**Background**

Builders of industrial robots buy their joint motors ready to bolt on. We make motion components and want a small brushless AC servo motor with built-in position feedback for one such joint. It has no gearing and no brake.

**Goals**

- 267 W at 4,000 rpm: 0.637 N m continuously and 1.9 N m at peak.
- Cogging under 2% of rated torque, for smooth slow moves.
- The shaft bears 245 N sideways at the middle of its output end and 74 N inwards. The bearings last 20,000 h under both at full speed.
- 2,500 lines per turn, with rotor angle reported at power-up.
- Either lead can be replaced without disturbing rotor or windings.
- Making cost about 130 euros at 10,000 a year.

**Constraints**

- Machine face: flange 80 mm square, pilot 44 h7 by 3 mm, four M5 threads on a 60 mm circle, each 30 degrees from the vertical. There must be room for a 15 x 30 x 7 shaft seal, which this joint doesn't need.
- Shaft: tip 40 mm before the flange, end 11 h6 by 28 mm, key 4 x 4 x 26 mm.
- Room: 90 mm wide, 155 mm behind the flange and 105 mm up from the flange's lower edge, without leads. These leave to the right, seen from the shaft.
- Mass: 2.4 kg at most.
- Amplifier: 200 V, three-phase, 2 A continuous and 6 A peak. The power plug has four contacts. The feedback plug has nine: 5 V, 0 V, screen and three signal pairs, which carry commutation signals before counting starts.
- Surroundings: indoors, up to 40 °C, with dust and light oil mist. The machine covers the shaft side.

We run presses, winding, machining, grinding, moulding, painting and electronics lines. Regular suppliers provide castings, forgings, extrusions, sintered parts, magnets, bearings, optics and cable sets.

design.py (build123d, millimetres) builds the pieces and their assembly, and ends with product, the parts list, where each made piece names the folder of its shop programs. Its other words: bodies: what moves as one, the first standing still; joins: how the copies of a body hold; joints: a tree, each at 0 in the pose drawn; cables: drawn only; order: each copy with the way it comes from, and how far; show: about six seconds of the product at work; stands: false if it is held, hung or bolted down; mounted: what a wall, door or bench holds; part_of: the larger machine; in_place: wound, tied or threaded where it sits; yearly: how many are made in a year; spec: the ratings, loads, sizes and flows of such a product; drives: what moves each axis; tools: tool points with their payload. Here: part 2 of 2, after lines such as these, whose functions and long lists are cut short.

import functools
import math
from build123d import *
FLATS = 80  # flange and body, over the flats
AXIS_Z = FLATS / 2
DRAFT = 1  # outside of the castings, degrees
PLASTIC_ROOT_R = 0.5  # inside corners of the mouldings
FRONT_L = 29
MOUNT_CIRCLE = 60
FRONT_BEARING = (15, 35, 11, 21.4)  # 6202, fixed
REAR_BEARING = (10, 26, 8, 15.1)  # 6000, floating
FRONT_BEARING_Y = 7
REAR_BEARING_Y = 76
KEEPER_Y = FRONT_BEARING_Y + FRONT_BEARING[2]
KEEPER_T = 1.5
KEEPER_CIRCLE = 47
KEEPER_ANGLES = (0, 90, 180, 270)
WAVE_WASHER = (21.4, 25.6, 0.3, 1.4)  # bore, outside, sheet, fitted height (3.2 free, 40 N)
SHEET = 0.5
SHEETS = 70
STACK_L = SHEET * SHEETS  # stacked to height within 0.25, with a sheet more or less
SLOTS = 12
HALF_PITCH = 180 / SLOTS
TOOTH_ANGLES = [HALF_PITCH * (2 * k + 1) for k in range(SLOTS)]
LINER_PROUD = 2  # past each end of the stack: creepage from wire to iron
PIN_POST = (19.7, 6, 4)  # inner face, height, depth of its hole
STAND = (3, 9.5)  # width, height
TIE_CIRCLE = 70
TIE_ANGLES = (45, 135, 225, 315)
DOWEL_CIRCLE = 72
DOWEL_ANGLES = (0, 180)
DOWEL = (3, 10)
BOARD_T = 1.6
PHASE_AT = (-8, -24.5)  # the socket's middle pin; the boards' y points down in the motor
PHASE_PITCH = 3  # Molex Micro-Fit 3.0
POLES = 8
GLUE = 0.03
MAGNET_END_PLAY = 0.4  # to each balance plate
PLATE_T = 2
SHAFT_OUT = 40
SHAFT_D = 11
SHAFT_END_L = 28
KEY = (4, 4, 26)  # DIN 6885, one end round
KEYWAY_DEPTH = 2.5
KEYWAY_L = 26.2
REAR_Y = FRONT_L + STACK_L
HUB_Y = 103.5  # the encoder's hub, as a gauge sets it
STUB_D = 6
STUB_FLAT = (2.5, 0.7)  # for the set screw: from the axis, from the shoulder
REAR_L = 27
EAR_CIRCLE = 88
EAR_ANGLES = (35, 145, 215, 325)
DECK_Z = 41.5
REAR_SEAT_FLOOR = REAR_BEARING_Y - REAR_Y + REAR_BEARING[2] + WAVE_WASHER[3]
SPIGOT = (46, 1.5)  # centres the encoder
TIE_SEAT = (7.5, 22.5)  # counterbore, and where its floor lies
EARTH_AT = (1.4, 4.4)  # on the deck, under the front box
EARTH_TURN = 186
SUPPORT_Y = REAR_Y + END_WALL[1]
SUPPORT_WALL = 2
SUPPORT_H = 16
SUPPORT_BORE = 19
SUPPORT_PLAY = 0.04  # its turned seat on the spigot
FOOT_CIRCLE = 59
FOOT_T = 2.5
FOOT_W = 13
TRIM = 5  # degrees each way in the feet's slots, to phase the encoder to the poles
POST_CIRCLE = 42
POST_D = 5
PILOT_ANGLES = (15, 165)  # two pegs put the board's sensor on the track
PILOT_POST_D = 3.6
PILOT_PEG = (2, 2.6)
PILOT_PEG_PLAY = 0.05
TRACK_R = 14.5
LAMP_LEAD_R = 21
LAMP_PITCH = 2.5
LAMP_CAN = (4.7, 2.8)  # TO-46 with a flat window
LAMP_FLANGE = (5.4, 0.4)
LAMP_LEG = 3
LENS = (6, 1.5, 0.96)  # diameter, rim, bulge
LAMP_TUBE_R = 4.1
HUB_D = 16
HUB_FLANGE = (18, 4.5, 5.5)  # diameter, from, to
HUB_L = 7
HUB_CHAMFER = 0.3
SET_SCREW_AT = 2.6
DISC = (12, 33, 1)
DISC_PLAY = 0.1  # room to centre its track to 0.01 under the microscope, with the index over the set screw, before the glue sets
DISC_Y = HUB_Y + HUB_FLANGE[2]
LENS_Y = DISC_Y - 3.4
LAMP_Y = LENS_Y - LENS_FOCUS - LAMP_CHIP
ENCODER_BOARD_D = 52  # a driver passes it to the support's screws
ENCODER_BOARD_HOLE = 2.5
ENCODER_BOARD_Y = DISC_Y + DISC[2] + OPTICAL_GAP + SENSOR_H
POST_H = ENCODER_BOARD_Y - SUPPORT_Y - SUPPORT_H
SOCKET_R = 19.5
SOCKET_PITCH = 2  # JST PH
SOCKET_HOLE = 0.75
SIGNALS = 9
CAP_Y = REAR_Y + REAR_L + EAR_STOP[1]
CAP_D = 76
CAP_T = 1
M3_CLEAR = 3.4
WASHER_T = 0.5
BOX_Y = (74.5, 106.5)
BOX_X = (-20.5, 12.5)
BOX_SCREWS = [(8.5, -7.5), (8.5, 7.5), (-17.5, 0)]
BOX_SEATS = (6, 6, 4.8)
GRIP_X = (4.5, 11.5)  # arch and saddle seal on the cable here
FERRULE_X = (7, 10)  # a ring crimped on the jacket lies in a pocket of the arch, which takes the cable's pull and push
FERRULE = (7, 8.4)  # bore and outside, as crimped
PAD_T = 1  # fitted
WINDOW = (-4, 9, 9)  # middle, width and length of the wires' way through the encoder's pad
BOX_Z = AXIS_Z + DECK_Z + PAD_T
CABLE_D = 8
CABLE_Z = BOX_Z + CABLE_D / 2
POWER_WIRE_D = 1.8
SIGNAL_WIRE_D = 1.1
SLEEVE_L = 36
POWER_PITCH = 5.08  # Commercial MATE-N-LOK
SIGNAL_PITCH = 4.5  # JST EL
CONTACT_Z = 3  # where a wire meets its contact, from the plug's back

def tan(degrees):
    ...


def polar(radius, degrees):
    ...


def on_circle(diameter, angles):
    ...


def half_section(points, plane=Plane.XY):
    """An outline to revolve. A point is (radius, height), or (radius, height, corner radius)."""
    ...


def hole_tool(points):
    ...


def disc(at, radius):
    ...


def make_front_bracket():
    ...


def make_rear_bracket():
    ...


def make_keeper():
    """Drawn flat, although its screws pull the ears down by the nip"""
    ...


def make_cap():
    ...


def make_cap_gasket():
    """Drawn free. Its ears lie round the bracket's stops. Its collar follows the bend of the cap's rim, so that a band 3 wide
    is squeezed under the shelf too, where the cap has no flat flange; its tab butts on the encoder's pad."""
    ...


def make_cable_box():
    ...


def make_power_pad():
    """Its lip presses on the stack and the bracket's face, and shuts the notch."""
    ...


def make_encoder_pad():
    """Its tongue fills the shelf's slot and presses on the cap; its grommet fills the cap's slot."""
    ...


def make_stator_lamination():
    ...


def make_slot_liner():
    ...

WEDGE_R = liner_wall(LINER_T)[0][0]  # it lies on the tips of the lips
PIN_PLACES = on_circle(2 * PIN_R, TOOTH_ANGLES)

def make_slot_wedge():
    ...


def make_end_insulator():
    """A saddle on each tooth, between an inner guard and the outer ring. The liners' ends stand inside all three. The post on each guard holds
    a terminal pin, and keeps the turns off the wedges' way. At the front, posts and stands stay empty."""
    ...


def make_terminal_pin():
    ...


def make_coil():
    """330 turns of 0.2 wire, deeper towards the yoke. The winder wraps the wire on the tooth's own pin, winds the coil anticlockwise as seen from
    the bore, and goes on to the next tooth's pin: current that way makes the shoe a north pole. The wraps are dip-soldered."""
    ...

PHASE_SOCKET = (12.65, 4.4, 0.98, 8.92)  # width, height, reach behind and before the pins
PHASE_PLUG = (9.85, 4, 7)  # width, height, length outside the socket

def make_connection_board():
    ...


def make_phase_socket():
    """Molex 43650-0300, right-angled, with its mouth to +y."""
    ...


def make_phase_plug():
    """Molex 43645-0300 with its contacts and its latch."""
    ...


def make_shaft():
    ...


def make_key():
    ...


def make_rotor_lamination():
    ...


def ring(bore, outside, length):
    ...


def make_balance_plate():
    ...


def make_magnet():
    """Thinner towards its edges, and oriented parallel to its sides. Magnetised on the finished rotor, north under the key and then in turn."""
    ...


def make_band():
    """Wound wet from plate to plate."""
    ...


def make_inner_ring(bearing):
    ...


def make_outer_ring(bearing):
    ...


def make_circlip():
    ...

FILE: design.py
def make_wave_washer():
    bore, outside, sheet, high = WAVE_WASHER
    wave = (high - sheet) / 2
    rims = [Edge.make_spline([(*polar(d / 2, a), wave + wave * math.cos(math.radians(3 * a))) for a in range(0, 360, 10)], periodic=True) for d in (bore, outside)]
    with BuildPart() as washer:
        extrude(Face.make_surface_from_curves(*rims), amount=sheet, dir=(0, 0, 1))
    return washer.part


# ---------------------------------------------------------------- encoder

POST_PLACES = on_circle(POST_CIRCLE, TIE_ANGLES)
PILOT_PLACES = on_circle(POST_CIRCLE, PILOT_ANGLES)
SUPPORT_R = (SPIGOT[0] + SUPPORT_PLAY) / 2
SUPPORT_ROOM_R = SUPPORT_R - 0.2  # as moulded
SUPPORT_SEAT_CUT = [(SUPPORT_R + 0.4, 0), (SUPPORT_R, 0.4), (SUPPORT_R, SPIGOT[1] + 0.5), (SUPPORT_ROOM_R - 0.5, SPIGOT[1] + 1.2)]
SUPPORT_DECK = SUPPORT_H - SUPPORT_WALL
LAMP_SEAT, LENS_SEAT = LAMP_Y + LAMP_FLANGE[1] - SUPPORT_Y, LENS_Y - SUPPORT_Y


def support_room():
    """The hollow under the deck, round the lamp's tube."""
    with BuildPart() as room:
        revolve(half_section([(0, 0), (SUPPORT_ROOM_R, 0), (SUPPORT_ROOM_R - SUPPORT_DECK * tan(DRAFT), SUPPORT_DECK, 0.6), (0, SUPPORT_DECK)], Plane.XZ), Axis.Z)
        extrude(Plane.XY.offset(SUPPORT_DECK) * disc((0, TRACK_R), LAMP_TUBE_R), amount=LAMP_SEAT - SUPPORT_DECK, taper=DRAFT, mode=Mode.SUBTRACT)
    return room.part


@functools.cache
def support_moulding():
    """A cup on two slotted feet. A tube in its deck holds the lamp at the lens's focus; four posts carry the board and two pegs locate it."""
    rim, peg_r, peg_h, can_r, lens_r = LENS_SEAT + LENS[1] + 0.5, PILOT_PEG[0] / 2, PILOT_PEG[1], LAMP_CAN[0] / 2 + GLUE, LENS[0] / 2 + GLUE
    with BuildPart() as support:
        revolve(half_section([(0, 0), (SUPPORT_R + SUPPORT_WALL, 0), (SUPPORT_R + SUPPORT_WALL - SUPPORT_H * tan(DRAFT), SUPPORT_H, 1), (0, SUPPORT_H)], Plane.XZ), Axis.Z)
        with BuildSketch() as feet:
            Circle(FOOT_CIRCLE / 2 + 4)
            Rectangle(FLATS, FOOT_W, mode=Mode.INTERSECT)
            fillet(feet.vertices().filter_by(lambda v: abs(v.Y) > 1), 2)
        extrude(amount=FOOT_T, taper=DRAFT)
        add(support_room(), mode=Mode.SUBTRACT)
        with Locations((0, 0, SUPPORT_H)):
            for d, places in ((POST_D, POST_PLACES), (PILOT_POST_D, PILOT_PLACES)):
                with Locations(*places):
                    Cone(d / 2 + 0.15, d / 2, POST_H, align=(Align.CENTER, Align.CENTER, Align.MIN))
            with Locations((0, TRACK_R)):
                Cone(LAMP_TUBE_R + 0.1, LAMP_TUBE_R, rim - SUPPORT_H, align=(Align.CENTER, Align.CENTER, Align.MIN))
        deck = support.faces().filter_by(Plane.XY).filter_by_position(Axis.Z, SUPPORT_H - 0.01, SUPPORT_H + 0.01)[0]
        fillet([edge for wire in deck.inner_wires() for edge in wire.edges()], PLASTIC_ROOT_R)
        with Locations((0, 0, SUPPORT_H + POST_H)), Locations(*PILOT_PLACES):
            add(hole_tool([(0, 0), (peg_r, 0), (peg_r, peg_h - 0.8), (peg_r - 0.4, peg_h), (0, peg_h)]))
        with BuildSketch(Plane.XY.offset(SUPPORT_DECK)):
            Circle(SUPPORT_BORE / 2)
            with Locations((0, LAMP_LEAD_R)):
                SlotCenterToCenter(LAMP_PITCH, 2.4)
        extrude(amount=SUPPORT_WALL + POST_H, mode=Mode.SUBTRACT)
        with Locations((0, TRACK_R)):
            add(hole_tool([(0, LAMP_SEAT), (can_r, LAMP_SEAT), (can_r + 0.1, LENS_SEAT), (lens_r, LENS_SEAT), (lens_r, rim - 0.3), (lens_r + 0.3, rim), (0, rim)]), mode=Mode.SUBTRACT)
        with Locations((0, 0, SUPPORT_DECK)), Locations(*POST_PLACES):
            Cone(0.8, 0.9, SUPPORT_WALL + POST_H, align=(Align.CENTER, Align.CENTER, Align.MIN), mode=Mode.SUBTRACT)  # pilot for a 2.2 tapping screw
        with BuildSketch():
            for angle in DOWEL_ANGLES:
                SlotArc(Edge.make_circle(FOOT_CIRCLE / 2, start_angle=angle - TRIM, end_angle=angle + TRIM), M3_CLEAR)
        extrude(amount=FOOT_T, mode=Mode.SUBTRACT)
    return support.part


def make_encoder_support():
    with BuildPart() as support:
        add(support_moulding())
        revolve(half_section([(0, 0), *SUPPORT_SEAT_CUT, (0, SUPPORT_SEAT_CUT[-1][1])], Plane.XZ), Axis.Z, mode=Mode.SUBTRACT)
    return support.part


HUB_OUTLINE = [(HUB_D / 2 - HUB_CHAMFER, 0), (HUB_D / 2, HUB_CHAMFER), (HUB_D / 2, HUB_FLANGE[1]), (HUB_FLANGE[0] / 2, HUB_FLANGE[1]), (HUB_FLANGE[0] / 2, HUB_FLANGE[2]),
               (DISC[0] / 2 - DISC_PLAY, HUB_FLANGE[2]), (DISC[0] / 2 - DISC_PLAY, HUB_L - HUB_CHAMFER), (DISC[0] / 2 - DISC_PLAY - HUB_CHAMFER, HUB_L)]


def make_encoder_hub():
    with BuildPart() as hub:
        revolve(half_section([(STUB_D / 2, HUB_CHAMFER), (STUB_D / 2 + HUB_CHAMFER, 0), *HUB_OUTLINE, (STUB_D / 2, HUB_L)], Plane.XZ), Axis.Z)
        with BuildSketch(Plane.YZ):
            with Locations((0, SET_SCREW_AT)):
                Circle(3 / 2)  # M3
        extrude(amount=HUB_D / 2, mode=Mode.SUBTRACT)
    return hub.part


def make_code_disc():
    return ring(*DISC)


def make_lamp():
    (can, high), (flange, lip) = LAMP_CAN, LAMP_FLANGE
    with BuildPart() as lamp:
        revolve(half_section([(0, 0), (flange / 2, 0), (flange / 2, lip), (can / 2, lip), (can / 2, high, 0.3), (0, high)], Plane.XZ), Axis.Z)
        with GridLocations(LAMP_PITCH, 0, 2, 1):
            Cylinder(0.225, LAMP_LEG, align=(Align.CENTER, Align.CENTER, Align.MAX))
    return lamp.part


def make_lens():
    d, rim, bulge = LENS
    with BuildPart() as lens:
        with BuildSketch(Plane.XZ):
            with BuildLine():
                TangentArc((0, rim + bulge), (d / 2, rim), tangent=(1, 0))
                Polyline((d / 2, rim), (d / 2, 0), (0, 0), (0, rim + bulge))
            make_face()
        revolve(axis=Axis.Z)
    return lens.part


SOCKET_PINS = [(SOCKET_PITCH * (k - SIGNALS // 2), -SOCKET_R) for k in range(SIGNALS)]
LAMP_PADS = [(side * LAMP_PITCH / 2, LAMP_LEAD_R) for side in (-1, 1)]
SOCKET_H = 6
BOARD_PLUG_H = 8


def make_encoder_board():
    with BuildPart() as board:
        with BuildSketch():
            Circle(ENCODER_BOARD_D / 2)
            with Locations(*POST_PLACES):
                Circle(ENCODER_BOARD_HOLE / 2, mode=Mode.SUBTRACT)
            with Locations(*PILOT_PLACES):
                Circle((PILOT_PEG[0] + PILOT_PEG_PLAY) / 2, mode=Mode.SUBTRACT)
            with Locations(*SOCKET_PINS, *LAMP_PADS):
                Circle(SOCKET_HOLE / 2, mode=Mode.SUBTRACT)
        extrude(amount=BOARD_T)
    return board.part


def make_board_socket():
    """JST B9B-PH-K, with the slot that keys its plug."""
    with BuildPart() as socket:
        with Locations((0, -0.55)):
            Box(19.9, 4.5, SOCKET_H, align=(Align.CENTER, Align.CENTER, Align.MIN))
        with Locations((0, -0.55, 1.5)):
            Box(18.9, 3.5, SOCKET_H, align=(Align.CENTER, Align.CENTER, Align.MIN), mode=Mode.SUBTRACT)
        with Locations((0, 1.5, 2.5)):
            Box(15, 1, SOCKET_H, align=(Align.CENTER, Align.CENTER, Align.MIN), mode=Mode.SUBTRACT)
        with Locations((0, 0, 1)), GridLocations(SOCKET_PITCH, 0, SIGNALS, 1):
            Cylinder(0.32, 8.8)
    return socket.part


def make_board_plug():
    """JST PHR-9 with its contacts."""
    with BuildPart() as plug:
        with Locations((0, -0.55, 1.5)):
            Box(18.9, 3.5, SOCKET_H - 1.5, align=(Align.CENTER, Align.CENTER, Align.MIN))
        with Locations((0, -0.55, SOCKET_H)):
            Box(19.8, 4.5, BOARD_PLUG_H - SOCKET_H, align=(Align.CENTER, Align.CENTER, Align.MIN))
        with Locations((0, 1.4, 2.6)):
            Box(14.8, 0.6, SOCKET_H - 2.6, align=(Align.CENTER, Align.CENTER, Align.MIN))
        with Locations((0, 0, BOARD_PLUG_H)), GridLocations(SOCKET_PITCH, 0, SIGNALS, 1):
            CounterBoreHole(0.32, 0.65, 1.5, BOARD_PLUG_H)
    return plug.part


# ---------------------------------------------------------------- leads

def make_sleeve():
    """Heat-shrink tube over the jacket's end and the bare bundle."""
    jacket, bundle, wall, step = CABLE_D / 2, 2.5, 0.6, SLEEVE_L / 2
    with BuildPart() as sleeve:
        revolve(half_section([(jacket, 0), (jacket + wall, 0), (jacket + wall, step, 2), (bundle + wall, step + 3, 2), (bundle + wall, SLEEVE_L), (bundle, SLEEVE_L), (bundle, step + 2.7), (jacket, step - 0.3)], Plane.XZ), Axis.Z)
    return sleeve.part


def make_ferrule():
    return ring(*FERRULE, FERRULE_X[1] - FERRULE_X[0])


POWER_PINS = [(POWER_PITCH * (k - 1.5), 0) for k in range(4)]  # U, V, W, earth
SIGNAL_PINS = [(SIGNAL_PITCH * (k % 3 - 1), SIGNAL_PITCH * (k // 3 - 1)) for k in range(SIGNALS)]


def make_power_plug():
    """Four-way pin housing; two cut corners key it."""
    back, length = 13.5, 24
    with BuildPart() as plug:
        with BuildSketch():
            RectangleRounded(21, 6.4, 0.5)
            with Locations((-POWER_PITCH, 3.2), (POWER_PITCH, -3.2)):
                Rectangle(1, 1.6)
        extrude(amount=back)
        with BuildSketch(Plane.XY.offset(back)):
            RectangleRounded(26.4, 7, 1.5)
        extrude(amount=1.3)
        with BuildSketch(Plane.XY.offset(back)) as shroud:
            Rectangle(23.2, 8.2)
            chamfer(shroud.vertices().group_by(Axis.Y)[0], 2)
        extrude(amount=length - back)
        with BuildSketch(Plane.XY.offset(length)) as mouth:
            Rectangle(21.6, 6.6)
            chamfer(mouth.vertices().group_by(Axis.Y)[0], 1.5)
        extrude(amount=back + 1.3 - length, mode=Mode.SUBTRACT)
        with Locations(*POWER_PINS):
            Box(4.2, 4.8, 2 * 9, mode=Mode.SUBTRACT)
            Cylinder(1.05, 2 * length, mode=Mode.SUBTRACT)
    return plug.part


def make_power_pin():
    with BuildPart() as pin:
        revolve(half_section([(0, CONTACT_Z), (1.4, CONTACT_Z), (1.4, 9), (1.05, 9), (1.05, 22, 0.9), (0, 22)], Plane.XZ), Axis.Z)
    return pin.part


def make_encoder_plug():
    """Nine-way socket housing with a latch between two guards."""
    back, length, high, wide = 16, 28, 15, 16
    with BuildPart() as plug:
        with BuildSketch():
            RectangleRounded(high, wide, 0.5)
        extrude(amount=back)
        with BuildSketch(Plane.XY.offset(back)):
            RectangleRounded(high - 1, wide - 1.2, 0.5)
        extrude(amount=length - back)
        for side in (-1, 1):
            guard = [(wide / 2 - 1, 10), (wide / 2, 10), (wide / 2 + 2.4, back - 1), (wide / 2 + 2.4, length), (wide / 2 - 1, length)]
            extrude(half_section(guard, Plane.YZ.offset(side * 4.6)), amount=0.6, both=True)
        latch = [(wide / 2 - 1, back - 1), (wide / 2 + 2.4, back), (wide / 2 + 2.4, 22), (wide / 2 + 1.3, 23), (wide / 2 + 1.3, back + 1.5), (wide / 2 - 1, back + 1.5)]
        extrude(half_section(latch, Plane.YZ), amount=3, both=True)
        with Locations(*SIGNAL_PINS):
            Box(3.7, 3.7, 2 * 9, mode=Mode.SUBTRACT)
            Cylinder(0.9, 2 * length, mode=Mode.SUBTRACT)
        with Locations((0, 0, length)), Locations(*SIGNAL_PINS):
            Box(3.2, 3.2, 2 * 6, mode=Mode.SUBTRACT)
    return plug.part


def make_encoder_contact():
    with BuildPart() as contact:
        revolve(half_section([(0, CONTACT_Z), (1.2, CONTACT_Z), (1.2, 9), (0.9, 9), (0.9, 26), (0.65, 26), (0.65, 20), (0, 20)], Plane.XZ), Axis.Z)
    return contact.part


LUG_T = 0.75
LUG_BARREL = (3.3, 4.2, 9)  # diameter, from, to
LOCK_WASHER = (3.6, 5.6, 1)


def make_earth_lug():
    d, start, end = LUG_BARREL
    with BuildPart() as lug:
        with BuildSketch():
            Circle(5.7 / 2)
            Rectangle(start + 0.6, 2.8, align=(Align.MIN, Align.CENTER))
            Circle(3.2 / 2, mode=Mode.SUBTRACT)
        extrude(amount=LUG_T)
        with BuildSketch(Plane.YZ.offset(start)):
            with Locations((0, d / 2)):
                Circle(d / 2)
                Circle(d / 2 - LUG_T, mode=Mode.SUBTRACT)
        extrude(amount=end - start)
    return lug.part


# ---------------------------------------------------------------- fasteners

def shank(d, length):
    return [(0, -length), (0.38 * d, -length), (d / 2, 0.12 * d - length), (d / 2, 0)]


def make_cap_screw(d, length, head, key):
    """ISO 4762."""
    with BuildPart() as screw:
        revolve(half_section([*shank(d, length), (head / 2, 0), (head / 2, 0.9 * d), (head / 2 - 0.1 * d, d), (0, d)], Plane.XZ), Axis.Z)
        with BuildSketch(Plane.XY.offset(d)):
            RegularPolygon(key / 2, 6, major_radius=False)
        extrude(amount=-0.55 * d, mode=Mode.SUBTRACT)
    return screw.part


def make_button_screw(length):
    """ISO 7380, M3."""
    with BuildPart() as screw:
        revolve(half_section([*shank(3, length), (2.85, 0), (2.85, 0.3), (2.1, 1.3, 2), (1.2, 1.65), (0, 1.65)], Plane.XZ), Axis.Z)
        with BuildSketch(Plane.XY.offset(1.65)):
            RegularPolygon(1, 6, major_radius=False)
        extrude(amount=-1.1, mode=Mode.SUBTRACT)
    return screw.part


def make_pan_screw(d, length, head, high, pointed=False):
    """ISO 7045, or the tapping screw ISO 7049."""
    stem = [(0, -length), (0.1 * d, -length), (d / 2, 0.8 * d - length), (d / 2, 0)] if pointed else shank(d, length)
    with BuildPart() as screw:
        revolve(half_section([*stem, (head / 2, 0), (head / 2, high, 0.5 * high), (0, high)], Plane.XZ), Axis.Z)
        with Locations((0, 0, high)), PolarLocations(0, 2, 0, 180):
            Box(0.5 * head, 0.2 * d, high, mode=Mode.SUBTRACT)
    return screw.part


def make_set_screw():
    """ISO 4026, M3 x 4."""
    with BuildPart() as screw:
        revolve(half_section([*shank(3, 4), (0, 0)], Plane.XZ), Axis.Z)
        with BuildSketch():
            RegularPolygon(0.75, 6, major_radius=False)
        extrude(amount=-1.6, mode=Mode.SUBTRACT)
    return screw.part


def make_dowel():
    with BuildPart() as dowel:
        Cylinder(DOWEL[0] / 2, DOWEL[1], align=(Align.CENTER, Align.CENTER, Align.MIN))
        chamfer(dowel.edges().filter_by(GeomType.CIRCLE), 0.3)
    return dowel.part


def make_washer():
    return ring(3.2, 7, WASHER_T)


def make_lock_washer():
    """DIN 7980, pressed flat."""
    with BuildPart() as washer:
        add(ring(*LOCK_WASHER))
        Box(LOCK_WASHER[1], 0.3, LOCK_WASHER[2], align=(Align.MIN, Align.CENTER, Align.MIN), mode=Mode.SUBTRACT)
    return washer.part


# ---------------------------------------------------------------- places

def on_axis(y):
    return Pos(0, y, AXIS_Z)


def rearward(y, at=(0, 0)):
    """Places a piece whose z points to the encoder; at: sideways and up from the axis."""
    return Pos(at[0], y, AXIS_Z + at[1]) * Rot(-90, 0, 0)


def forward(y, at=(0, 0)):
    """Places a piece whose z points to the shaft's tip."""
    return Pos(at[0], y, AXIS_Z + at[1]) * Rot(90, 0, 0)


def pointing(origin, direction):
    return Plane(origin, x_dir=Vector(0, 0, 1).cross(Vector(direction)), z_dir=direction).location


RING_BOARD_Y = REAR_Y + STAND[1]
PHASE_PLACE = rearward(RING_BOARD_Y + BOARD_T) * Pos(*PHASE_AT) * Rot(0, 0, 180)
WEDGE_PLACE = Pos(WEDGE_R, 0, STACK_L / 2) * Rot(0, 90, 0)
LUG_PLACE = on_axis(REAR_Y) * Pos(*EARTH_AT, DECK_Z) * Rot(0, 0, EARTH_TURN)
SOCKET_PLACE = rearward(ENCODER_BOARD_Y + BOARD_T, (0, SOCKET_R))
POWER_SLEEVE = pointing((45.5, 52, 23), (-1, -18, -0.5))
ENCODER_SLEEVE = pointing((66.5, 47, 22), (-11, -34, -10))
POWER_PLUG = Location((62, 7.5, 28.5), (14, 45, 158))
ENCODER_PLUG = Pos(82, 13, 7.5) * Rot(0, 0, 18) * Rot(0, 90, 0) * Rot(0, 0, 180)

if __name__ == "__main__":
    stator_lamination, rotor_lamination, slot_liner, coil = make_stator_lamination(), make_rotor_lamination(), make_slot_liner(), make_coil()
    end_insulator, balance_plate, magnet, cable_box, sleeve = make_end_insulator(), make_balance_plate(), make_magnet(), make_cable_box(), make_sleeve()
    tie_bolt, cap_screw, box_screw = make_cap_screw(4, 65, 7, 3), make_cap_screw(3, 8, 5.5, 2.5), make_cap_screw(2.5, 10, 4.5, 2)
    keeper_screw, support_screw, board_screw = make_button_screw(8), make_pan_screw(3, 8, 5.6, 2.4), make_pan_screw(2.2, 9.5, 4.2, 1.8, pointed=True)
    dowel, washer, power_pin, encoder_contact = make_dowel(), make_washer(), make_power_pin(), make_encoder_contact()
    slot_wedge, terminal_pin, ferrule = make_slot_wedge(), make_terminal_pin(), make_ferrule()
    assembly = Compound(children=[
        on_axis(0) * make_front_bracket(),  # Front bracket-1
        on_axis(REAR_Y) * make_rear_bracket(),  # Rear bracket-1
        *[forward(FRONT_L + SHEET * (k + 1)) * stator_lamination for k in range(SHEETS)],  # Stator lamination
        *[rearward(FRONT_L - LINER_PROUD) * Rot(0, 0, a - HALF_PITCH) * slot_liner for a in TOOTH_ANGLES],  # Slot liner
        *[place * end_insulator for place in (forward(FRONT_L), rearward(REAR_Y))],  # End insulator
        *[rearward(FRONT_L + STACK_L / 2) * Rot(0, 0, a) * coil for a in TOOTH_ANGLES],  # Coil
        *[rearward(FRONT_L) * Rot(0, 0, a - HALF_PITCH) * WEDGE_PLACE * slot_wedge for a in TOOTH_ANGLES],  # Slot wedge
        *[rearward(REAR_Y + PIN_POST[1] - PIN_POST[2]) * Pos(*at) * terminal_pin for at in PIN_PLACES],  # Terminal pin
        rearward(RING_BOARD_Y) * make_connection_board(),  # Connection board-1
        PHASE_PLACE * make_phase_socket(),  # Phase socket-1
        PHASE_PLACE * make_phase_plug(),  # Phase plug-1
        *[rearward(y - DOWEL[1] / 2, at) * dowel for y in (FRONT_L, REAR_Y) for at in on_circle(DOWEL_CIRCLE, DOWEL_ANGLES)],  # Dowel
        *[rearward(REAR_Y + TIE_SEAT[1], at) * tie_bolt for at in on_circle(TIE_CIRCLE, TIE_ANGLES)],  # Tie bolt
        on_axis(0) * make_shaft(),  # Shaft-1
        Pos(0, KEYWAY_L - KEY[2] - SHAFT_OUT, AXIS_Z + SHAFT_D / 2 - KEYWAY_DEPTH) * make_key(),  # Key-1
        *[rearward(FRONT_L + SHEET * k) * rotor_lamination for k in range(SHEETS)],  # Rotor lamination
        *[rearward(y) * balance_plate for y in (FRONT_L - PLATE_T, REAR_Y)],  # Balance plate
        *[rearward(FRONT_L + MAGNET_END_PLAY) * Rot(0, 0, k * 360 / POLES) * magnet for k in range(POLES)],  # Magnet
        rearward(FRONT_L) * make_band(),  # Magnet band-1
        rearward(FRONT_BEARING_Y) * make_inner_ring(FRONT_BEARING),  # Front bearing inner ring-1
        rearward(FRONT_BEARING_Y) * make_outer_ring(FRONT_BEARING),  # Front bearing outer ring-1
        rearward(REAR_BEARING_Y) * make_inner_ring(REAR_BEARING),  # Rear bearing inner ring-1
        rearward(REAR_BEARING_Y) * make_outer_ring(REAR_BEARING),  # Rear bearing outer ring-1
        forward(FRONT_BEARING_Y) * make_circlip(),  # Circlip-1
        forward(REAR_Y + REAR_SEAT_FLOOR) * make_wave_washer(),  # Wave washer-1
        rearward(KEEPER_Y) * make_keeper(),  # Bearing keeper-1
        *[rearward(KEEPER_Y + KEEPER_T, at) * keeper_screw for at in on_circle(KEEPER_CIRCLE, KEEPER_ANGLES)],  # Keeper screw
        LUG_PLACE * make_earth_lug(),  # Earth terminal-1
        LUG_PLACE * Pos(0, 0, LUG_T) * make_lock_washer(),  # Earth lock washer-1
        LUG_PLACE * Pos(0, 0, LUG_T + LOCK_WASHER[2]) * make_pan_screw(3, 6, 5.6, 2.4),  # Earth screw-1
        rearward(SUPPORT_Y) * make_encoder_support(),  # Encoder support-1
        *[rearward(SUPPORT_Y + FOOT_T, at) * washer for at in on_circle(FOOT_CIRCLE, DOWEL_ANGLES)],  # Support washer
        *[rearward(SUPPORT_Y + FOOT_T + WASHER_T, at) * support_screw for at in on_circle(FOOT_CIRCLE, DOWEL_ANGLES)],  # Support screw
        rearward(LAMP_Y, (0, -TRACK_R)) * make_lamp(),  # Encoder LED-1
        rearward(LENS_Y, (0, -TRACK_R)) * make_lens(),  # Collimator lens-1
        rearward(HUB_Y) * Rot(0, 0, -90) * make_encoder_hub(),  # Encoder hub-1
        Pos(0, HUB_Y + SET_SCREW_AT, AXIS_Z + STUB_FLAT[0] + 4) * make_set_screw(),  # Set screw-1
        rearward(DISC_Y) * make_code_disc(),  # Code disc-1
        rearward(ENCODER_BOARD_Y) * make_encoder_board(),  # Encoder board-1
        *[rearward(ENCODER_BOARD_Y + BOARD_T, at) * board_screw for at in POST_PLACES],  # Board screw
        SOCKET_PLACE * make_board_socket(),  # Board socket-1
        SOCKET_PLACE * make_board_plug(),  # Board plug-1
        on_axis(REAR_Y + REAR_L) * make_cap_gasket(),  # Cap gasket-1
        on_axis(CAP_Y) * make_cap(),  # Encoder cap-1
        *[rearward(CAP_Y + CAP_T, at) * washer for at in on_circle(EAR_CIRCLE, EAR_ANGLES)],  # Cap washer
        *[rearward(CAP_Y + CAP_T + WASHER_T, at) * cap_screw for at in on_circle(EAR_CIRCLE, EAR_ANGLES)],  # Cap screw
        Pos(0, BOX_Y[0], BOX_Z - PAD_T) * make_power_pad(),  # Power box pad-1
        Pos(0, BOX_Y[1], BOX_Z - PAD_T) * make_encoder_pad(),  # Encoder box pad-1
        *[Pos(FERRULE_X[0], y, CABLE_Z) * Rot(0, 90, 0) * ferrule for y in BOX_Y],  # Cable ferrule
        *[Pos(0, y, BOX_Z) * cable_box for y in BOX_Y],  # Cable box
        *[Pos(x, y + dy, BOX_Z + seat) * box_screw for y in BOX_Y for (x, dy), seat in zip(BOX_SCREWS, BOX_SEATS)],  # Box screw
        *[place * sleeve for place in (POWER_SLEEVE, ENCODER_SLEEVE)],  # Cable sleeve
        POWER_PLUG * make_power_plug(),  # Power plug-1
        *[POWER_PLUG * Pos(*at) * power_pin for at in POWER_PINS],  # Power pin
        ENCODER_PLUG * make_encoder_plug(),  # Encoder plug-1
        *[ENCODER_PLUG * Pos(*at) * encoder_contact for at in SIGNAL_PINS],  # Encoder contact
    ])


# ---------------------------------------------------------------- wiring

def via(point, direction, place=Location()):
    """A point of a cable's way, given in the frame of a piece."""
    start = (place * Pos(*point)).position
    return ["frame", list(start), list(((place * Pos(*(Vector(point) + Vector(direction)))).position - start).normalized())]


def cable(d, finish, *through):
    return {"d": d, "finish": finish, "through": list(through)}


UP, DOWN, RIGHT, LEFT, BACK, AHEAD = (0, 0, 1), (0, 0, -1), (1, 0, 0), (-1, 0, 0), (0, 1, 0), (0, -1, 0)
JACKET_X = GRIP_X[0] - 1  # the jackets end inside the boxes
JACKET_END = SLEEVE_L / 2 - 1
POWER_COLOURS = ("#c8202c", "#ece6da", "#18181a", "#1f8a62")  # U, V, W, earth

SIGNAL_COLOURS = ("#c8202c", "#18181a", "#55575c", "#9fd0cc", "#2a7fb8", "#d8c23a", "#e8843c", "#7a4a32", "#e8a0a0")  # 5 V, 0 V, screen, A, /A, B, /B, Z, /Z
POWER_CORES = [(1, 1), (-1, 1), (1, -1), (-1, -1)]
SIGNAL_CORES = [(1.25 * (k % 3 - 1), 1.25 * (k // 3 - 1)) for k in range(SIGNALS)]


def jackets():
    power = [((38, 83, 86.5), (4, 3, 0)), ((74, 110, 81), (14, 11, -6)), ((89, 124, 60), (1, 2, -9)), ((79, 115, 35), (-10, -15, -9)), ((56, 76, 24), (-11, -22, -2))]
    encoder = [((38, 112, 88), (5, 3, 0)), ((77, 137, 84), (20, 10, -5)), ((108, 143, 64), (7, -4, -14)), ((106, 117, 35), (-7, -22, -7)), ((84, 76, 27), (-14, -23, -3))]
    return [cable(CABLE_D, "#23252b rubber", via((JACKET_X, y, CABLE_Z), RIGHT), via((BOX_X[1] + 1, y, CABLE_Z), RIGHT), *[via(*p) for p in way], via((0, 0, 0), UP, sleeve), via((0, 0, JACKET_END), UP, sleeve))
            for y, way, sleeve in zip(BOX_Y, (power, encoder), (POWER_SLEEVE, ENCODER_SLEEVE))]


def plug_wires():
    """The loose wires from each sleeve to its plug."""
    def wire(d, colour, core, sleeve, pin, plug):
        return cable(d, colour + " plastic", via((*core, JACKET_END), UP, sleeve), via((*core, SLEEVE_L), UP, sleeve), via((*pin, 0), UP, plug), via((*pin, CONTACT_Z), UP, plug))
    return [*[wire(POWER_WIRE_D, colour, core, POWER_SLEEVE, pin, POWER_PLUG) for colour, core, pin in zip(POWER_COLOURS, POWER_CORES, POWER_PINS)],
            *[wire(SIGNAL_WIRE_D, colour, core, ENCODER_SLEEVE, pin, ENCODER_PLUG) for colour, core, pin in zip(SIGNAL_COLOURS, SIGNAL_CORES, SIGNAL_PINS)]]


def power_wires():
    """In the front box: the phases drop straight into their plug; earth loops round to its terminal, and is the last to go taut."""
    y, top, wires = BOX_Y[0], PHASE_SOCKET[3] + PHASE_PLUG[2], []
    for k, (colour, (dy, dz)) in enumerate(zip(POWER_COLOURS, [(1, -1), (1, 1), (-1, -1)])):
        ends = [via((PHASE_PITCH * (k - 1), depth, PHASE_SOCKET[1] / 2), AHEAD, PHASE_PLACE) for depth in (top, top - CONTACT_Z)]
        wires.append(cable(POWER_WIRE_D, colour + " plastic", via((JACKET_X, y + dy, CABLE_Z + dz), LEFT), *ends))
    loop = [((JACKET_X, y - 1, CABLE_Z + 1), LEFT), ((-7.5, y + 1.2, CABLE_Z + 2.1), LEFT), ((-13, y - 3.3, CABLE_Z - 0.4), (0, -5, -3))]
    ends = [via((x, 0, LUG_BARREL[0] / 2), LEFT, LUG_PLACE) for x in (LUG_BARREL[2], LUG_BARREL[1] + 1)]
    return [*wires, cable(POWER_WIRE_D, POWER_COLOURS[-1] + " plastic", *[via(*point) for point in loop], *ends)]


def encoder_wires():
    """From the rear box through pad and cap to the board's plug, and from the board to the lamp."""
    y, top, wires = BOX_Y[1], ENCODER_BOARD_Y + BOARD_T + BOARD_PLUG_H, []
    for colour, (dy, dz), (x, _) in zip(SIGNAL_COLOURS, SIGNAL_CORES, SOCKET_PINS):
        wires.append(cable(SIGNAL_WIRE_D, colour + " plastic", via((JACKET_X, y + dy, CABLE_Z + dz), LEFT), via((WINDOW[0] - dz, y + dy, AXIS_Z + CAP_D / 2), DOWN),
                           via(((WINDOW[0] + x) / 2 - dz / 2, y + 7, AXIS_Z + 31.5 + dy), (x + dz - WINDOW[0], 12, 0)),
                           via((x, top + 3, AXIS_Z + SOCKET_R + 11), BACK), via((x, top + 8.5, AXIS_Z + SOCKET_R + 5.5), DOWN),
                           via((x, top + 3, AXIS_Z + SOCKET_R), AHEAD), via((x, top - 1.5, AXIS_Z + SOCKET_R), AHEAD)))
    legs = LAMP_Y - LAMP_LEG
    for colour, (x, _) in zip(SIGNAL_COLOURS[1::-1], LAMP_PADS):
        wires.append(cable(0.7, colour + " plastic", via((x, legs, AXIS_Z - TRACK_R), AHEAD), via((x, legs - 2.8, AXIS_Z - (TRACK_R + LAMP_LEAD_R) / 2), DOWN),
                           via((x, legs, AXIS_Z - LAMP_LEAD_R), BACK), via((x, ENCODER_BOARD_Y, AXIS_Z - LAMP_LEAD_R), BACK)))
    return wires


# ---------------------------------------------------------------- product

def copies(name, count, first=1):
    return [f"{name}-{k}" for k in range(first, first + count)]


def made(folder, material, finish, **more):
    return {"folder": folder, "material": material, "finish": finish, **more}


def bought(name, material, finish, grams, **more):
    return {"bought": name, "material": material, "finish": finish, "grams": grams, **more}


def put(names, way=None, travel=0):
    return {"put": [names] if isinstance(names, str) else names, **({"from": way, "travel": travel} if way else {})}


def stacked(names):
    return [put(names[0]), *[put(name, BACK, 5) for name in names[1:]]]


STATOR_SHEETS, ROTOR_SHEETS = copies("Stator lamination", SHEETS), copies("Rotor lamination", SHEETS)
COILS, LINERS, MAGNETS = copies("Coil", SLOTS), copies("Slot liner", SLOTS), copies("Magnet", POLES)
WEDGES, PINS = copies("Slot wedge", SLOTS), copies("Terminal pin", SLOTS)
POWER_PLUG_NAME = "4-way plug, Commercial MATE-N-LOK, with crimp pins, 250 V 13 A"
ENCODER_PLUG_NAME = "9-way latching plug, JST EL, with crimp contacts"
RATED_TORQUE, PEAK_TORQUE, RPM = 0.637, 1.9, 4000
RADIAL_LOAD, AXIAL_LOAD = 245, 74  # N on the shaft's end

product = {
    "name": "AC servo motor, 267 W",
    "yearly": 10000,
    "part_of": "industrial robot",
    "stands": False,
    "mounted": ["Front bracket-1"],
    "pieces": {
        "Front bracket": made("front_bracket", "aluminium A380", "aluminium"),
        "Rear bracket": made("rear_bracket", "aluminium A380", "aluminium"),
        "Stator lamination": made("stator_lamination", "electrical steel M400-50A", "#2b2d33 paint"),
        "Slot liner": made("slot_liner", "PET", "#efe9d8 plastic"),
        "Slot wedge": made("slot_wedge", "PET", "#efe9d8 plastic"),
        "End insulator": made("end_insulator", "PBT-GF30 V0", "#e6dfc8 plastic"),
        "Connection board": made("connection_board", "FR4", "green"),
        "Shaft": made("shaft", "steel C45", "bright steel"),
        "Rotor lamination": made("rotor_lamination", "electrical steel M400-50A", "steel"),
        "Balance plate": made("balance_plate", "brass C260", "brass"),
        "Bearing keeper": made("bearing_keeper", "structural steel S355", "zinc steel"),
        "Encoder support": made("encoder_support", "PBT-GF30 V0", "black plastic"),
        "Encoder hub": made("encoder_hub", "brass C360", "brass"),
        "Encoder board": made("encoder_board", "FR4", "green"),
        "Cap gasket": made("cap_gasket", "rubber NBR", "black rubber"),
        "Encoder cap": made("encoder_cap", "steel DC01", "gloss black paint"),
        "Power box pad": made("power_box_pad", "rubber NBR", "black rubber"),
        "Encoder box pad": made("encoder_box_pad", "rubber NBR", "black rubber"),
        "Cable box": made("cable_box", "PBT-GF30 V0", "black plastic"),
        # Wire and tape are bought by the reel; coils and band are wound from them in place
        "Coil": bought("enamelled copper wire 0.2, class F, 330 turns wound on the tooth", "copper", "copper", 9.9),
        "Magnet band": bought("glass tape with epoxy, wound 0.3 thick", "glass fibre", "#c9b36a plastic", 4.5),
        "Magnet": bought("neodymium arc magnet N38SH, R16 seat, R11 crown, 11 x 2.64 x 34.2", "neodymium", "nickel", 7),
        "Terminal pin": bought("bobbin terminal pin 0.8 x 10, knurled shank, tinned", "phosphor bronze", "tin", 0.04),
        "Phase socket": bought("3-way right-angle board socket Molex Micro-Fit 3.0 43650-0300, 600 V 5 A", "LCP", "black plastic", 0.9),
        "Phase plug": bought("3-way latching plug Molex Micro-Fit 3.0 43645-0300 with crimp contacts, 600 V 5 A", "PA66", "black plastic", 0.7),
        "Key": bought("parallel key DIN6885 AB 4 x 4 x 26, steel C45", "steel C45", "bright steel", 3.2),
        "Front bearing inner ring": {"bought": "BEARING 6202"},
        "Front bearing outer ring": {"bought": "BEARING 6202"},
        "Rear bearing inner ring": {"bought": "BEARING 6000"},
        "Rear bearing outer ring": {"bought": "BEARING 6000"},
        "Circlip": bought("shaft circlip DIN 471 15 x 1, groove 14.3 x 1.1", "spring steel", "blackened spring steel", 0.72, flexible=True),
        "Wave washer": bought("wave spring washer for bearing 6000, 25.6 x 21.4 x 0.3, 40 N", "spring steel", "bright steel", 0.37, flexible=True),
        "Dowel": {"bought": "ISO2338 3x10"},
        # But for the earth screw, all machine screws go in with threadlocker, which also seals the deck's through holes
        "Tie bolt": {"bought": "ISO4762 M4x65", "finish": "blackened steel"},
        "Keeper screw": {"bought": "ISO7380 M3x8"},
        "Earth screw": {"bought": "ISO7045 M3x6"},
        "Support washer": {"bought": "ISO7089 M3"},
        "Support screw": {"bought": "ISO7045 M3x8"},
        "Set screw": {"bought": "ISO4026 M3x4"},
        "Board screw": {"bought": "TAPPING 2.2x9.5"},
        "Cap washer": {"bought": "ISO7089 M3", "finish": "blackened steel"},
        "Cap screw": {"bought": "ISO4762 M3x8", "finish": "blackened steel"},
        "Box screw": {"bought": "ISO4762 M2.5x10", "finish": "blackened steel"},
        "Earth lock washer": bought("spring lock washer M3, DIN 7980, square section, 3.1 x 5.6 x 1", "spring steel", "zinc steel", 0.1),
        "Earth terminal": bought("bare crimp ring terminal M3, 0.5-1.5 mm2", "copper, tinned", "tin", 0.42),
        "Encoder LED": bought("point-source infrared LED 850 nm, 0.08 emitter, TO-46 can with flat window, 2 V 20 mA 0.04 W", "steel", "nickel", 0.25),
        "Collimator lens": bought("singlet lens 6 mm, plano-convex, f 10 mm, glass", "glass", "clear glass", 0.14),
        "Code disc": bought("glass code disc 33 x 12 x 1, 2500 lines with index and 8-pole commutation tracks", "glass", "clear", 1.9),
        "Board socket": bought("9-way board socket JST B9B-PH-K", "PA66", "white plastic", 0.5),
        "Board plug": bought("9-way plug JST PHR-9 with crimp contacts", "PA66", "white plastic", 0.5),
        "Cable ferrule": bought("crimp ferrule for 8 mm cable, 3 long, barbed, crimped to 7", "brass", "brass", 0.43),
        "Cable sleeve": bought("heat-shrink sleeve 10/5 x 36", "polyolefin rubber", "#2b2d33 rubber", 0.7),
        "Power plug": bought(POWER_PLUG_NAME, "PA66", "#e4e6f0 plastic", 2.2),
        "Power pin": bought(POWER_PLUG_NAME, "brass, tinned", "tin", 0.3),
        "Encoder plug": bought(ENCODER_PLUG_NAME, "PA66", "#e3e4d6 plastic", 4.5),
        "Encoder contact": bought(ENCODER_PLUG_NAME, "brass, tinned", "tin", 0.2),
    },
    "bodies": {
        "frame": ["Front bracket-1"],
        "rotor": ["Shaft-1", "Key-1", *ROTOR_SHEETS, *copies("Balance plate", 2), *MAGNETS, "Magnet band-1", "Front bearing inner ring-1", "Rear bearing inner ring-1",
                  "Circlip-1", "Encoder hub-1", "Set screw-1", "Code disc-1"],
    },
    "joints": [{"name": "shaft", "type": "hinge", "on": "frame", "moves": "rotor", "at": [0, FRONT_BEARING_Y, AXIS_Z], "axis": AHEAD}],
    "drives": [{"joint": "shaft", "by": ["Coil-1", "Magnet-1"], "rated": RATED_TORQUE, "peak": PEAK_TORQUE, "speed": RPM * 6, "brake": False}],
    "tools": [{"on": "Shaft-1", "at": [0, SHAFT_END_L / 2 - SHAFT_OUT, AXIS_Z], "payload_kg": round(RADIAL_LOAD / 9.81)}],
    "joins": [
        *[[a, b, "weld"] for a, b in zip(STATOR_SHEETS, STATOR_SHEETS[1:])],  # bonded by baked varnish, then one laser seam along the groove
        *[[a, b, "glue"] for a, b in zip(ROTOR_SHEETS, ROTOR_SHEETS[1:])],  # baked varnish
        *[[liner, STATOR_SHEETS[0], "glue"] for liner in LINERS],  # the dipping varnish bonds each liner to every sheet, not to one
        ["End insulator-1", STATOR_SHEETS[0], "glue"], ["End insulator-2", STATOR_SHEETS[-1], "glue"],
        *[[coil, insulator, "glue"] for coil in COILS for insulator in copies("End insulator", 2)],
        *[[wedge, liner, "glue"] for wedge, liner in zip(WEDGES, LINERS)],
        *[[pin, "End insulator-2", "press"] for pin in PINS], *[[pin, "Connection board-1", "solder"] for pin in PINS],
        *[[coil, PINS[(k + step) % SLOTS], "solder"] for k, coil in enumerate(COILS) for step in (0, 1)],
        ["Phase socket-1", "Connection board-1", "solder"], ["Phase plug-1", "Phase socket-1", "snap"],
        *[[dowel, bracket, "press"] for dowel, bracket in zip(copies("Dowel", 4), ["Front bracket-1"] * 2 + ["Rear bracket-1"] * 2)],
        *[[piece, "Shaft-1", "press"] for piece in [*ROTOR_SHEETS, *copies("Balance plate", 2), "Key-1", "Front bearing inner ring-1", "Rear bearing inner ring-1"]],
        # Epoxy also bonds each magnet to all the sheets under it, over 380 mm2
        *[[piece, "Magnet band-1", "glue"] for piece in [*MAGNETS, *copies("Balance plate", 2)]],
        ["Circlip-1", "Shaft-1", "snap"],
        ["Code disc-1", "Encoder hub-1", "glue"], ["Encoder LED-1", "Encoder support-1", "glue"], ["Collimator lens-1", "Encoder support-1", "glue"],
        ["Board socket-1", "Encoder board-1", "solder"], ["Board plug-1", "Board socket-1", "press"],  # the plug holds by its contacts' friction and two pips
    ],
    # Motor rail: three phases from the robot's 200 V servo amplifier, 1.5 A rated and 4.7 A peak, through the power plug (13 A) and
    #   0.5 mm2 cores (red U, white V, black W) to the phase plug (5 A), the connection board and its twelve pins. The coils lie in delta,
    #   four in parallel a side. U, V and W in turn run the shaft clockwise as seen from its tip (IEC 60034-8), and the disc's tracks follow in that order.
    #   Fuses and the overload trip are the amplifier's.
    #   Green earths the rear bracket by a screw of its own. The stack's seam joins all its sheets, and the tie bolts clamp its bare end faces
    #   on both brackets; the cap's bare ears lie on their stops.
    #   The power cable is changed with only its box off. The encoder cable unplugs under the cap.
    # Encoder rail: 5 V, 150 mA from the same amplifier through the encoder plug to the encoder board, which feeds the LED and returns
    #   A, B and Z as RS-422 pairs. After power-up or any dip they are open for 300 ms and carry U, V and W for 20 ms first.
    #   The stop circuit is the amplifier's. There is no brake.
    "cables": [*jackets(), *plug_wires(), *power_wires(), *encoder_wires()],
    # Both cables come finished, with ferrule, plugs and terminal. The power cable goes on last. The encoder's carries its pad,
    #   and is plugged in before the cap slides on past its wires. The steps leave the cables out
    "order": [
        {"group": "junction", "steps": [put("Connection board-1"), put("Phase socket-1", BACK, 10)]},
        {"group": "pinned insulator", "steps": [put("End insulator-2"), put(PINS, BACK, 10)]},
        {"group": "stator", "steps": [
            *stacked(STATOR_SHEETS), put(LINERS, BACK, 40), put("End insulator-1", AHEAD, 10), put("@pinned insulator", BACK, 10),
            {"put": COILS, "in_place": "wound"}, put(WEDGES, AHEAD, 50), put("@junction", BACK, 10)]},
        {"group": "core", "steps": stacked(ROTOR_SHEETS)},
        {"group": "fixed bearing", "steps": [put(["Front bearing inner ring-1", "Front bearing outer ring-1"]), put("Bearing keeper-1", BACK, 10)]},
        {"group": "rotor", "steps": [
            put("Shaft-1"), put("Balance plate-1", BACK, 85), put("@core", BACK, 85), put("Balance plate-2", BACK, 50),
            *[put(name, [math.cos(2 * math.pi * k / POLES), 0, -math.sin(2 * math.pi * k / POLES)], 10) for k, name in enumerate(MAGNETS)],
            {"put": ["Magnet band-1"], "in_place": "wound"}, put("@fixed bearing", AHEAD, 65), put("Circlip-1", AHEAD, 50),
            put(["Rear bearing inner ring-1", "Rear bearing outer ring-1"], BACK, 35)]},
        {"group": "rear end", "steps": [put("Rear bracket-1"), put(copies("Dowel", 2, 3), AHEAD, 10), put("Wave washer-1", AHEAD, 25)]},
        {"group": "lamp holder", "steps": [put("Encoder support-1"), put("Encoder LED-1", AHEAD, 20), put("Collimator lens-1", BACK, 15)]},
        {"group": "disc", "steps": [put("Encoder hub-1"), put("Code disc-1", BACK, 5)]},
        {"group": "reader", "steps": [put("Encoder board-1"), put("Board socket-1", BACK, 10)]},
        put("Front bracket-1"), put(copies("Dowel", 2), BACK, 10), put("@rotor", BACK, 75), put(copies("Keeper screw", 4), BACK, 20), put("@stator", BACK, 90),
        put("@rear end", BACK, 55), put(copies("Tie bolt", 4), BACK, 100),
        # Optical gap: a vacuum gauge carries the disc by its face and lands on the support's four posts; the set screw is tightened there.
        put("@lamp holder", BACK, 35), put("@disc", BACK, 20), put("Set screw-1", UP, 40),
        put("@reader", BACK, 15), put(copies("Board screw", 4), BACK, 15), put("Board plug-1", BACK, 10),
        # Phasing: tongue, flat and index mark bring the disc within 2 degrees of the poles. With the rotor locked key down by 1.5 A from U to V, the support
        #   is turned on its spigot until the sensor's U track switches at the index, and its two screws are tightened there.
        put(copies("Support washer", 2), BACK, 40), put(copies("Support screw", 2), BACK, 40),
        put("Cap gasket-1", BACK, 35), put("Encoder cap-1", BACK, 35), put(copies("Cap washer", 4), BACK, 50), put(copies("Cap screw", 4), BACK, 55),
        put(["Power box pad-1", "Encoder box pad-1"], UP, 10), put("Phase plug-1", UP, 20),
        put("Earth terminal-1", UP, 10), put("Earth lock washer-1", UP, 10), put("Earth screw-1", UP, 15),
        put(copies("Cable ferrule", 2), UP, 10), put(copies("Cable box", 2), UP, 10), put(copies("Box screw", 6), UP, 20),
        {"put": copies("Cable sleeve", 2), "in_place": "threaded"},
        put(["Power plug-1", *copies("Power pin", 4)], RIGHT, 30), put(["Encoder plug-1", *copies("Encoder contact", SIGNALS)], RIGHT, 30),
        put("Key-1", UP, 10),
    ],
    "show": [{"move": {"shaft": 90}, "seconds": 0.8}, {"move": {"shaft": -90}, "seconds": 1.2}, {"move": {"shaft": 1080}, "seconds": 2.5, "steady": True}, {"move": {"shaft": 0}, "seconds": 1.5}],
    "spec": {
        "size": [None, None, 90],
        "grams": 2100,
        "volts": 200, "watts": 267,
        "mates": [["Front bracket-1", f"PCD {MOUNT_CIRCLE}"]],
        "loads": [{"on": "Shaft-1", "newtons": RADIAL_LOAD, "way": DOWN, "at": [0, SHAFT_END_L / 2 - SHAFT_OUT, AXIS_Z]},
                  {"on": "Shaft-1", "newtons": AXIAL_LOAD, "way": BACK, "at": [0, -SHAFT_OUT, AXIS_Z]}, {"joint": "shaft", "newton_metres": PEAK_TORQUE}],
    },
}
